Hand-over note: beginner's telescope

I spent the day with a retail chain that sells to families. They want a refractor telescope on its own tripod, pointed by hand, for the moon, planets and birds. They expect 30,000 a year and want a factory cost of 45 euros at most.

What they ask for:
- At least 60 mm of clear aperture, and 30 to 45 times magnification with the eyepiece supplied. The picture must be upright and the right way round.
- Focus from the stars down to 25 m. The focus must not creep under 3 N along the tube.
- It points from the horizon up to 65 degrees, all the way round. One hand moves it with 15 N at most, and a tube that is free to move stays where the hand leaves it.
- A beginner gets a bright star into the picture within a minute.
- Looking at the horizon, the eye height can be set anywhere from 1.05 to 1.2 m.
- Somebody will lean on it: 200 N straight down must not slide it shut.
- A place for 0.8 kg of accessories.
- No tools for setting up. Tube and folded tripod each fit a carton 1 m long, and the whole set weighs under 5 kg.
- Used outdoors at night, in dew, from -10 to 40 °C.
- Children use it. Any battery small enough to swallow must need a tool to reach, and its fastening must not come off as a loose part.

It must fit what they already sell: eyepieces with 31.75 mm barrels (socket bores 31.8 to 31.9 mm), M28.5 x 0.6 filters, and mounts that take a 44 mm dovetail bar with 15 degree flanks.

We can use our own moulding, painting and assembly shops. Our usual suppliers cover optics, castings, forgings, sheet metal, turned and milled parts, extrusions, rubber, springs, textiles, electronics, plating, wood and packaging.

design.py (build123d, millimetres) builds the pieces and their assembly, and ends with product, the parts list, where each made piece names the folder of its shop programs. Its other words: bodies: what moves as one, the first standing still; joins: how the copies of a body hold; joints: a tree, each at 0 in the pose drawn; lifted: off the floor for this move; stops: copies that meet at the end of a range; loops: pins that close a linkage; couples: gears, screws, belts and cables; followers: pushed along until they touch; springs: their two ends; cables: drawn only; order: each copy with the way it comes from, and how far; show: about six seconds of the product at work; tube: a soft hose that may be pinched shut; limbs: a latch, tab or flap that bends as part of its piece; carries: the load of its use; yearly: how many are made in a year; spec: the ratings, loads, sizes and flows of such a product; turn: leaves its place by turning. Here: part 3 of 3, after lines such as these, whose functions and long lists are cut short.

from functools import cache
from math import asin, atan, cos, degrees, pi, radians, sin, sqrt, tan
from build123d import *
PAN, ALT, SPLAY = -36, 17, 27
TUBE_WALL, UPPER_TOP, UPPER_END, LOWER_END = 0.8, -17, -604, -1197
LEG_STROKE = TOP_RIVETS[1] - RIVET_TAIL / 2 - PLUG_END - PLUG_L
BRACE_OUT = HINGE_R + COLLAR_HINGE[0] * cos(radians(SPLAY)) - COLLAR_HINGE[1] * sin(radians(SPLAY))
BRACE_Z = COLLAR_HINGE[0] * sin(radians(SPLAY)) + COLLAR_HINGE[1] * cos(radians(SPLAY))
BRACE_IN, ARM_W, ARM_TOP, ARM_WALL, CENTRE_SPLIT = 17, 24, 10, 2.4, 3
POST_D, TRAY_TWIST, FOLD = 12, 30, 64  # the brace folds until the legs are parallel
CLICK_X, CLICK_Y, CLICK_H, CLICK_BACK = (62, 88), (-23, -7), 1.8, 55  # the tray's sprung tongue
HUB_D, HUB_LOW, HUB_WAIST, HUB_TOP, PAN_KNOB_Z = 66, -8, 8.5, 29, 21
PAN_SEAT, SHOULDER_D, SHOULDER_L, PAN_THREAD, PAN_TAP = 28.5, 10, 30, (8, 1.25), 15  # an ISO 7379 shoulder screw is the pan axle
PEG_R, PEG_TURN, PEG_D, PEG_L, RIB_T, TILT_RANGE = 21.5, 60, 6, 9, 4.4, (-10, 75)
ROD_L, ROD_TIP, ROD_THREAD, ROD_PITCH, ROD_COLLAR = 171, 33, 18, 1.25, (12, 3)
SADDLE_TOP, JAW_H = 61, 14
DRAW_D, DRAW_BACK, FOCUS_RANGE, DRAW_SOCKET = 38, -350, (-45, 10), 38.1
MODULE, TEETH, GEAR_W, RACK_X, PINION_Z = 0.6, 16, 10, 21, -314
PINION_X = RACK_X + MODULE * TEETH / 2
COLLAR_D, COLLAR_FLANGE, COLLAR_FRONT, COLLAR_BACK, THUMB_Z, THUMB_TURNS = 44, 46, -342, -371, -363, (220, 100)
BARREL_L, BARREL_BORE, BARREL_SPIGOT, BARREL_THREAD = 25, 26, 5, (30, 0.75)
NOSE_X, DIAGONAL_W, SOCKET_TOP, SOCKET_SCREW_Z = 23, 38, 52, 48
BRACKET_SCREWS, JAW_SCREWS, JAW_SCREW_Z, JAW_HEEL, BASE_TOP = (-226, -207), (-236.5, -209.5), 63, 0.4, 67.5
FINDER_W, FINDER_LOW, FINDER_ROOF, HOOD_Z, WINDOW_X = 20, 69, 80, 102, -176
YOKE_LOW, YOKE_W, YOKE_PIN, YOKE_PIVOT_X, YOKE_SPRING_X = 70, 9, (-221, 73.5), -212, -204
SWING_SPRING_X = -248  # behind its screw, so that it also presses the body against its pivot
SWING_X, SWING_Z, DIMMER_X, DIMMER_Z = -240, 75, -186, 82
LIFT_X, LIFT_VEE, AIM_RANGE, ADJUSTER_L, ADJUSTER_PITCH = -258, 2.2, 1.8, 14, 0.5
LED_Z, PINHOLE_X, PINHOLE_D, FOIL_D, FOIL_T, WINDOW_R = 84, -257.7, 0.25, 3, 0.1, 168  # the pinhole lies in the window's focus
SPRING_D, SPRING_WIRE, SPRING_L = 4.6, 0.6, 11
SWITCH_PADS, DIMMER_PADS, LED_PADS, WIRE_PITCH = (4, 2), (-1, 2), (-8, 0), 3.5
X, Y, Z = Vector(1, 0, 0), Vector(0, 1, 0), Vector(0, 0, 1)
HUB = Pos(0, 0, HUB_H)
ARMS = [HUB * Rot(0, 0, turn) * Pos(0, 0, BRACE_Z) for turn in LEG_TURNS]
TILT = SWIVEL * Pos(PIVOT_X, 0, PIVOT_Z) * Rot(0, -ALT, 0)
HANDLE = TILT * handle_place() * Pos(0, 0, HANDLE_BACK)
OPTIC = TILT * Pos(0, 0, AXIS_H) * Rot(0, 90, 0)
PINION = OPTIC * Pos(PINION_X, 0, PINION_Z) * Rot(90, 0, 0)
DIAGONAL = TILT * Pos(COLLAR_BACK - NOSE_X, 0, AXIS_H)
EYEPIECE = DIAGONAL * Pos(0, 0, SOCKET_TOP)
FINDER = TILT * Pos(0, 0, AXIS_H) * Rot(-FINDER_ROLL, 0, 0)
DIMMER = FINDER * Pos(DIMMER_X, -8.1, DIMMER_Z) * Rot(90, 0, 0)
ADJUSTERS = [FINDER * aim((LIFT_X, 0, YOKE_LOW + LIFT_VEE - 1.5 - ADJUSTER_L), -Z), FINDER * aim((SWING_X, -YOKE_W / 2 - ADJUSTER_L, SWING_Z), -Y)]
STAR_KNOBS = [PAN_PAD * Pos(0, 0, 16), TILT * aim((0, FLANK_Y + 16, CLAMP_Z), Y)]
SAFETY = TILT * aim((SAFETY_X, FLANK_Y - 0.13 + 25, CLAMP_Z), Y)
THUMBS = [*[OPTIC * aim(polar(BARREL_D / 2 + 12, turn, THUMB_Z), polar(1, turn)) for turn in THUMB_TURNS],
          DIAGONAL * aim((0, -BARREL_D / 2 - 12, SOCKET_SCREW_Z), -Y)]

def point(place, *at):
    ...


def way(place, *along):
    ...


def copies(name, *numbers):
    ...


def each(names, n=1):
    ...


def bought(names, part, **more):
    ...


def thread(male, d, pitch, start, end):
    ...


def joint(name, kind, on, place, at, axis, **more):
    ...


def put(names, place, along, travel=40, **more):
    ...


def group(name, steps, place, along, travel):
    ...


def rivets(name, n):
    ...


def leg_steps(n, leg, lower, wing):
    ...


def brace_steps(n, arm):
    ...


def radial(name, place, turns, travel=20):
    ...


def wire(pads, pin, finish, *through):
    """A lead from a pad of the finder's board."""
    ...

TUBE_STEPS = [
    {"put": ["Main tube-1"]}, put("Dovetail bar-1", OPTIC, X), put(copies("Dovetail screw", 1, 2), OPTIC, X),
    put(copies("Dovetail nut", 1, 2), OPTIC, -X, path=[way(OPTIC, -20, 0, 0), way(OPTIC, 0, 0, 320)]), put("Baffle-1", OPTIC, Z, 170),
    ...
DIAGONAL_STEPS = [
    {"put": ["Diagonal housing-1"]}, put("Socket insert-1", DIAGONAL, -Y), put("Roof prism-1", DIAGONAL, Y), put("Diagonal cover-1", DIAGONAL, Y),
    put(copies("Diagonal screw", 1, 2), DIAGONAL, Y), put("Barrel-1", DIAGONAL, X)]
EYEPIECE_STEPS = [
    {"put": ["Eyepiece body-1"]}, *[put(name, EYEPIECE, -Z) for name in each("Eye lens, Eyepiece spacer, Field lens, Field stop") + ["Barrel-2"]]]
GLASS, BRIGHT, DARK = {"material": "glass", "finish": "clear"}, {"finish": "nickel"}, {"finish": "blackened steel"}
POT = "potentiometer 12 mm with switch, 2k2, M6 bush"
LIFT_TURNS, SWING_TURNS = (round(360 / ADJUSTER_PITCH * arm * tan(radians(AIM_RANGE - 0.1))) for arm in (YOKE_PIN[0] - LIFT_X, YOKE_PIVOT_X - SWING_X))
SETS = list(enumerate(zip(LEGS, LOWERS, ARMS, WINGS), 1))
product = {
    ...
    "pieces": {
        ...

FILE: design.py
        **bought("Field lens", "singlet lens 20 mm, plano-convex, f 40 mm, glass", grams=2.3, **GLASS),
        **bought("Eye lens", "achromatic doublet 20 mm, f 30 mm, coated 400-700 nm", grams=7.8, **GLASS),
        **bought("Finder window", "meniscus window 22 mm, R 168, red reflecting", grams=1.4, **GLASS),
        **bought("LED", "LED 3", finish="red plastic"),
        **bought("Dimmer", POT, material="zinc steel", finish="zinc steel", grams=2, threads=[thread(True, 6, 0.5, (0, 0, 0), (0, 0, 4))]),
        **bought("Dimmer shaft", POT, material="brass", finish="brass", grams=1, threads=[thread(False, 2, 0.4, (0, 0, 7), (0, 0, 3))]),
        **bought("Dimmer nut", "panel nut M6 x 0.5", material="brass", finish="nickel", grams=0.3, threads=[thread(False, 6, 0.5, (0, 0, 0), (0, 0, 1.6))]),

        **bought("Leg rivet, Foot rivet", "blind rivet 3.2 x 6, dome, aluminium, grip 1.5 to 3.5", material="aluminium", finish="aluminium", grams=0.35, set=True),
        **bought("Collar rivet", "blind rivet 3.2 x 6, dome, aluminium, break-head mandrel, grip 1.5 to 3.5", material="aluminium", finish="aluminium", grams=0.15, set=True),
        **bought("Pan screw", "shoulder screw 10 x 30, M8, ISO 7379, 12.9", material="alloy steel 12.9", finish="zinc steel", grams=32.7,
                 threads=[thread(True, *PAN_THREAD, (0, 0, -2.8), (0, 0, -13))]),
        **bought("Pan bush", "flanged plain bush 10 x 12 x 15, flange 18, plastic", material="filled pa6 with solid lubricant", finish="dark grey plastic", grams=0.96),
        **bought("Pan washer", "shim ring 10 x 16 x 1, steel, DIN 988", material="steel strip, cold rolled", finish="zinc steel", grams=0.96),
        **bought("Wave washer", "wave spring washer for bearing 6200, 29.6 x 24.7 x 0.4, 45 N", material="spring steel", finish="bright steel", grams=0.66, flexible=True),
        **bought("Lid screw keeper", "retaining washer for M2, 4 x 0.4, nylon", material="pa6", finish="white plastic", grams=0.005),
        **bought("Star knob", "star knob 25, M5x16 stud, DIN 6336", material="pa6, glass-filled", finish="black plastic", grams=4.5),
        **bought("Star knob stud", "star knob 25, M5x16 stud, DIN 6336", material="zinc steel", finish="zinc steel", grams=4.1,
                 threads=[thread(True, 5, 0.8, (0, 0, 0), (0, 0, -16))]),
        **bought("Thumbscrew", "thumbscrew M3 x 12, head 8", material="brass", finish="nickel", grams=2.2, threads=[thread(True, 3, 0.5, (0, 0, 0), (0, 0, -12))]),
        **bought("Safety screw", "thumbscrew M4 x 25, head 10", material="stainless steel", finish="black paint", grams=7,
                 threads=[thread(True, 4, 0.7, (0, 0, 0), (0, 0, -25))]),
        **bought("Tilt washer", "large or penny washer ISO7093 M10, 30 x 2.5, zinc steel", material="zinc steel", finish="zinc steel", grams=12),
        **bought("Leg screw", "ISO7045 M5x40", **BRIGHT), **bought("Leg nut", "ISO7040 M5", **BRIGHT), **bought("Lock nut", "ISO4032 M6"), **bought("Wing bolt", "ISO4017 M6x25"),
        **bought("Plug pin", "ISO2338 3x22"), **bought("Collar screw", "ISO7045 M4x16", **BRIGHT), **bought("Brace screw", "ISO7045 M4x30", **BRIGHT),
        **bought("Collar nut, Brace nut", "ISO10511 M4", **BRIGHT), **bought("Pivot nut", "ISO7040 M10"), **bought("Tilt bolt", "ISO4017 M10x25"),
        **bought("Handle washer", "ISO7089 M8"), **bought("Handle nut", "ISO4032 M8"), **bought("Dovetail screw", "ISO7045 M5x16"), **bought("Dovetail nut", "ISO7040 M5"),
        **bought("Cell screw", "ISO7045 M3x8"), **bought("Cell washer", "DIN137 M3"), **bought("Cell nut", "ISO4032 M3"),
        **bought("Focuser screw, Cover screw", "TAPPING 2.9x9.5", **DARK), **bought("Diagonal screw", "TAPPING 2.2x6.5"), **bought("Knob screw", "ISO7045 M3x8", **BRIGHT),
        **bought("Bracket screw", "ISO7045 M3x10"), **bought("Jaw screw", "ISO7045 M3x25", **DARK), **bought("Bracket nut, Jaw nut", "ISO10511 M3"),
        **bought("Finder pivot screw", "TAPPING 2.2x9.5"), **bought("Finder pivot ring", "ORING 4.5x1"), **bought("Finder pivot washer", "ISO7089 M2.5"),
        **bought("Yoke pin", "ISO2338 2x14"), **bought("Yoke ring", "ORING 2.2x1"),
        **bought("Lid screw", "ISO4762 M2x8"), **bought("Lid insert", "INSERT M2x4"), **bought("Socket insert", "INSERT M3x5"),
        **bought("Adjuster insert", "INSERT M3x4"), **bought("Adjuster screw", "ROD M3x14"), **bought("Dimmer screw", "ISO7045 M2x4")},
    "bodies": {
        "hub": each("Hub, Thrust washer, Pan bush, Pan lock pad"),
        **{f"leg {n}": each("Leg top, Leg screw, Leg nut, Upper tube, Lock collar, Pressure pad, Lock nut, Brace collar, Collar screw, Collar nut", n)
           + rivets("Leg rivet", n) + rivets("Collar rivet", n) for n, _ in SETS},
        **{f"extension {n}": each("Lower tube, Guide plug, Plug pin, Foot, Foot rivet", n) for n, _ in SETS},
        **{f"leg lock {n}": each("Wing bolt, Wing knob", n) for n, _ in SETS},
        **{f"brace {n}": each("Brace arm", n) + copies("Brace screw", n, n + 3) + copies("Brace nut", n, n + 3) for n, _ in SETS},
        "centre": ["Brace centre-1"], "tray": ["Tray-1"],
        "pan": each("Swivel, Pan screw, Pan spring, Pan washer, Tilt bolt, Friction washer, Wave washer, Tilt washer, Pivot nut, Pivot cap"),
        "pan lock": each("Star knob, Star knob stud"),
        "tilt": each("Saddle, Tilt bush, Handle washer, Handle nut") + ["Pivot cap-2"],
        "dovetail lock": each("Star knob, Star knob stud", 2), "safety lock": ["Safety screw-1"],
        "tube": each("Dovetail bar, Main tube, Baffle, Lens cell, Flint lens, Lens spacer, Crown lens, Retainer, Trim ring, "
                     "Dew shield, Focuser body, Glide pad, Leaf spring, Pinion cover, Finder bracket, Finder base, Yoke ring, Adjuster insert, Aiming spring")
        + copies("Cover screw", 1, 2, 3, 4)
        + [name for n in (1, 2) for name in each("Dovetail screw, Dovetail nut, Bracket screw, Bracket nut, Finder jaw, Jaw screw, Jaw nut", n)]
        + [name for n in (1, 2, 3) for name in each("Cell screw, Cell washer, Cell nut, Focuser screw", n)],
        "tilt lock": each("Handle rod, Handle grip"),
        "focus knob": ["Pinion shaft-1"] + [name for n in (1, 2) for name in each("Focus knob, Knob tyre, Knob screw", n)],
        "drawtube": each("Drawtube, Collar"), **{f"thumbscrew {n}": each("Thumbscrew", n) for n in (1, 2, 3)},
        "diagonal": each("Diagonal housing, Socket insert, Roof prism, Diagonal cover, Barrel") + copies("Diagonal screw", 1, 2),
        "eyepiece": each("Eyepiece body, Field stop, Field lens, Eyepiece spacer, Eye lens") + ["Barrel-2"],
        "finder lift": each("Finder yoke, Yoke pin, Finder pivot screw, Finder pivot washer, Finder pivot ring") + ["Aiming spring-2"],
        "finder swing": each("Finder body, Finder window, Pinhole foil, LED, Dimmer, Dimmer nut, Finder board, Battery lid, Lid screw, Lid screw keeper, Lid insert") + ["Adjuster insert-2"],
        "lift screw": each("Adjuster screw, Adjuster wheel"), "swing screw": each("Adjuster screw, Adjuster wheel", 2),
        "dimmer": each("Dimmer shaft, Dimmer wheel, Dimmer screw")},

    "joins": [
        *[[*each(pair, n), how] for n, _ in SETS
          for pair, how in (("Wing knob, Wing bolt", "overmould"), ("Lock collar, Lock nut", "overmould"), ("Brace collar, Upper tube", "clamp"))],
        *[[*each("Knob tyre, Focus knob", n), "press"] for n in (1, 2)],  # stretched on
        *[[*each("Adjuster wheel, Adjuster screw", n), "glue"] for n in (1, 2)],
        ["Collar-1", "Drawtube-1", "glue"], ["Pan bush-1", "Hub-1", "press"], ["Pan screw-1", "Swivel-1", "glue"],  # screwed in, and the glue locks the thread
        ["Pivot cap-1", "Swivel-1", "snap"], ["Pivot cap-2", "Saddle-1", "snap"], ["Dew shield-1", "Lens cell-1", "snap"], ["Handle grip-1", "Handle rod-1", "overmould"],
        ["Glide pad-1", "Focuser body-1", "glue"], ["Baffle-1", "Main tube-1", "glue"], ["Roof prism-1", "Diagonal housing-1", "glue"],
        ["Finder window-1", "Finder body-1", "glue"], ["Pinhole foil-1", "Finder body-1", "glue"], ["LED-1", "Finder body-1", "glue"], ["Finder board-1", "Finder body-1", "glue"],
        # the knurled inserts are melted in
        ["Adjuster insert-1", "Finder base-1", "press"], ["Adjuster insert-2", "Finder body-1", "press"], ["Lid insert-1", "Finder body-1", "press"],
        ["Socket insert-1", "Diagonal housing-1", "press"]],
    "joints": [
        # every hand screw can be screwed right out; its range is the turn that frees its work
        joint("pan lock", "screw", "hub", STAR_KNOBS[0], (0, 0, 0), Z, pitch=0.8, range=[0, 180]),
        joint("pan", "hinge", "hub", HUB, (0, 0, HUB_TOP), Z, after={"pan lock": 180}, holds_by=["Pan lock pad-1", "Swivel-1"]),
        # above 66 degrees the handle has to dip between two legs, so the head no longer pans all round
        joint("tilt", "hinge", "pan", TILT, (0, 0, 0), -Y, range=[t - ALT for t in TILT_RANGE], after={"tilt lock": 360}, holds_by=["Tilt bush-1", "Swivel-1"]),
        joint("tilt lock", "screw", "tilt", HANDLE, (0, 0, 0), -Z, pitch=ROD_PITCH, range=[0, 360]),
        joint("dovetail lock", "screw", "tilt", STAR_KNOBS[1], (0, 0, 0), Z, pitch=0.8, range=[0, 360]),
        joint("safety lock", "screw", "tilt", SAFETY, (0, 0, 0), Z, pitch=0.7, range=[0, 360]),
        joint("tube", "slide", "tilt", TILT, (0, 0, SADDLE_TOP), X, range=[-100, 100], after={"dovetail lock": 360, "safety lock": 360}, comes_out=True,
              holds_by=["Star knob stud-2", "Dovetail bar-1"]),
        joint("focus knob", "hinge", "tube", PINION, (0, 0, 0), Z, range=[-degrees(s / (PINION_X - RACK_X)) for s in FOCUS_RANGE[::-1]],
              holds_by=["Leaf spring-1", "Pinion shaft-1"]),
        joint("drawtube", "slide", "tube", OPTIC, (0, 0, PINION_Z), Z, range=list(FOCUS_RANGE)),
        *[joint(f"thumbscrew {n}", "screw", on, at, (0, 0, 0), Z, pitch=0.5, range=[0, 360])
          for n, (on, at) in enumerate(zip(("drawtube", "drawtube", "diagonal"), THUMBS), 1)],
        joint("diagonal", "turn-slide", "drawtube", DIAGONAL, (NOSE_X, 0, 0), -X, range={"turn": [-180, 180], "slide": [0, BARREL_L + 1]},
              after={"thumbscrew 1": 360, "thumbscrew 2": 360}, comes_out=True, holds_by=["Thumbscrew-1", "Barrel-1"]),
        joint("eyepiece", "turn-slide", "diagonal", EYEPIECE, (0, 0, 0), Z, range={"turn": [-180, 180], "slide": [0, BARREL_L + 1]},
              after={"thumbscrew 3": 360}, comes_out=True, holds_by=["Thumbscrew-3", "Barrel-2"]),
        joint("finder lift", "hinge", "tube", FINDER, (YOKE_PIN[0], 0, YOKE_PIN[1]), -Y, range=[-AIM_RANGE, AIM_RANGE]),
        joint("finder swing", "hinge", "finder lift", FINDER, (YOKE_PIVOT_X, 0, FINDER_ROOF), Z, range=[-AIM_RANGE, AIM_RANGE]),
        joint("lift screw", "screw", "tube", ADJUSTERS[0], (0, 0, 0), Z, pitch=ADJUSTER_PITCH, range=[-LIFT_TURNS, LIFT_TURNS]),
        joint("swing screw", "screw", "finder swing", ADJUSTERS[1], (0, 0, 0), Z, pitch=ADJUSTER_PITCH, range=[-SWING_TURNS, SWING_TURNS]),
        joint("dimmer", "hinge", "finder swing", DIMMER, (0, 0, 0), -Z, range=[0, 270], holds_by=["Dimmer shaft-1", "Dimmer-1"]),
        *[j for n, (leg, _, arm, wing) in SETS for j in (
            joint(f"leg {n}", "hinge", "hub", leg, (0, 0, 0), Y),
            # the tray is taken off before the brace folds
            joint(f"brace {n}", "hinge", f"leg {n}", arm, (BRACE_OUT, 0, 0), Y, **({"range": [0, FOLD], "lifted": True} if n == 1 else {})),
            joint(f"leg lock {n}", "screw", f"leg {n}", wing, (0, 0, 0), Z, pitch=1, range=[0, 180]),
            # a loosened lower tube can also be turned
            joint(f"extension {n}", "slide", f"leg {n}", leg, (0, 0, UPPER_END), Z, range=[0, LEG_STROKE], after={f"leg lock {n}": 180}, lifted=True,
                  holds_by=[f"Pressure pad-{n}", f"Lower tube-{n}"]))],
        joint("centre", "hinge", "brace 1", ARMS[0], (BRACE_IN, 0, 0), Y),
        joint("tray", "turn-slide", "centre", ARMS[0], (0, 0, ARM_TOP), Z, range={"turn": [0, TRAY_TWIST], "slide": [0, 20]}, after={"tray.turn": TRAY_TWIST}, comes_out=True,
              holds_by="hand")],  # the hand holds only the lift; the click holds the twist
    "limbs": [{"name": "click", "of": "Tray-1", "box": [[CLICK_X[0], CLICK_Y[0] - 0.5, -2], [CLICK_X[1] + 0.5, CLICK_Y[1] + 0.5, 2.5]],
               "at": point(ARMS[0], CLICK_X[0], sum(CLICK_Y) / 2, ARM_TOP + 1), "axis": way(ARMS[0], *-Y), "range": [0, 5]}],
    "loops": [{"between": [f"brace {n}", "centre"], "at": point(arm, BRACE_IN, 0, 0), "axis": way(arm, *Y)} for n, (_, _, arm, _) in SETS[1:]],
    "stops": [
        {"joint": "tray.turn", "at": 0, "between": ["Tray-1", "Brace arm-1"]}, {"joint": "tray.slide", "at": 0, "between": ["Tray-1", "Brace centre-1"]},
        {"joint": "brace 1", "at": 0, "between": ["Brace arm-1", "Brace centre-1"]},
        *[{"joint": "tilt", "at": t - ALT, "between": ["Saddle-1", "Swivel-1"]} for t in TILT_RANGE],
        *[{"joint": "drawtube", "at": s, "between": [name, "Focuser body-1"]} for s, name in zip(FOCUS_RANGE, each("Drawtube, Collar"))],
        *[{"joint": f"extension {n}", "at": s, "between": [f"Guide plug-{n}", stop]} for n, _ in SETS
          for s, stop in ((0, f"Pressure pad-{n}"), (LEG_STROKE, rivets("Leg rivet", n)[1]))]],
    "couples": [{"follows": "drawtube", "drive": "focus knob", "ratio": -radians(PINION_X - RACK_X), "between": ["Drawtube-1", "Pinion shaft-1"]}],
    "followers": [{"joint": "finder lift", "between": ["Finder yoke-1", "Adjuster screw-1"], "toward": 1},
                  {"joint": "finder swing", "between": ["Adjuster screw-2", "Finder yoke-1"], "toward": -1},
                  {"joint": "click", "between": ["Tray-1", "Brace arm-1"], "toward": -1}],
    "springs": [
        {"copy": "Aiming spring-1", "from": ["tube", point(FINDER, YOKE_SPRING_X, 0, BASE_TOP)],
         "to": ["finder lift", point(FINDER, YOKE_SPRING_X, 0, BASE_TOP + SPRING_L)]},
        {"copy": "Aiming spring-2", "from": ["finder lift", point(FINDER, SWING_SPRING_X, -2.8, SWING_Z)],
         "to": ["finder swing", point(FINDER, SWING_SPRING_X, SPRING_L - 2.8, SWING_Z)]}],
    "cables": [
        *[wire(LED_PADS, s, finish, ((-199, 6.8 * s, 78.5), -X), ((-260, 6.8 * s, 78.5), -X), ((-265, 0.2 * s, LED_Z), -s * Y))
          for s, finish in ((-1, "black plastic"), (1, "red plastic"))],
        *[wire(pads, s, "red plastic", ((DIMMER_X + x, -3.1, DIMMER_Z + 1.5 * s), -Y))
          for pads, x, pins in ((SWITCH_PADS, 4, (-1, 1)), (DIMMER_PADS, -1, (-2, 0, 2))) for s in pins]],
    "order": [
        {"put": ["Hub-1"]}, *[step for n, (leg, lower, _, wing) in SETS for step in leg_steps(n, leg, lower, wing)],
        put("Brace centre-1", HUB, -Z), *[step for n, (_, _, arm, _) in SETS for step in brace_steps(n, arm)],
        put("Tray-1", HUB, Z, 20, turn={"at": point(HUB, 0, 0, BRACE_Z), "axis": [0, 0, 1], "angle": TRAY_TWIST}),
        put("Pan bush-1", HUB, -Z), put("Thrust washer-1", HUB, Z), put("Swivel-1", HUB, Z),
        *[put(name, HUB, -Z, 50) for name in each("Pan washer, Pan spring, Pan screw")], put("Pan lock pad-1", HUB, -Y), put(each("Star knob, Star knob stud"), HUB, -Y),
        put("Tilt bolt-1", TILT, -Y, 60), *group("saddle", [{"put": ["Saddle-1"]}, put("Tilt bush-1", TILT, -Y)], TILT, Y, 40),
        *[put(name, TILT, Y) for name in each("Friction washer, Wave washer, Tilt washer, Pivot nut")],
        put("Pivot cap-1", TILT, -Y), put("Pivot cap-2", TILT, Y),
        put("Handle nut-1", TILT, Y), put("Handle washer-1", HANDLE, -Z),
        *group("handle", [{"put": ["Handle rod-1"]}, put("Handle grip-1", HANDLE, -Z)], HANDLE, -Z, 40),  # the grip is moulded on
        *group("optical tube", TUBE_STEPS, TILT, X, 110), put(each("Star knob, Star knob stud", 2), TILT, Y), put("Safety screw-1", TILT, Y),
        *group("diagonal", DIAGONAL_STEPS, DIAGONAL, -X, 40), *radial("Thumbscrew", OPTIC, THUMB_TURNS),
        *group("eyepiece", EYEPIECE_STEPS, EYEPIECE, Z, 40), put("Thumbscrew-3", DIAGONAL, -Y)],
    "show": [
        {"move": {"pan lock": 180, "tilt lock": 360, "dimmer": 200}, "seconds": 0.6}, {"light": True, "seconds": 0.3},
        {"move": {"pan": 50, "tilt": 35}, "seconds": 2}, {"move": {"pan lock": 0, "tilt lock": 0}, "seconds": 0.5},
        {"move": {"focus knob": 450}, "seconds": 1.5}, {"move": {"focus knob": 0}, "seconds": 1.1}],
    "carries": [{"on": ["Tray-1"], "newtons": 10}],
    "spec": {"volts": 3, "grams": 4000, "celsius": [-10, 40], "mates": [["Barrel-2", "M28.5x0.6"]],
             "work": [{"drive": "focus knob", "by": "finger", "out": "drawtube", "travel": 50, "newtons": 3}],
             "loads": [{"on": "Handle grip-1", "newtons": 15}, {"joint": "extension 1", "newtons": 100}]},
}
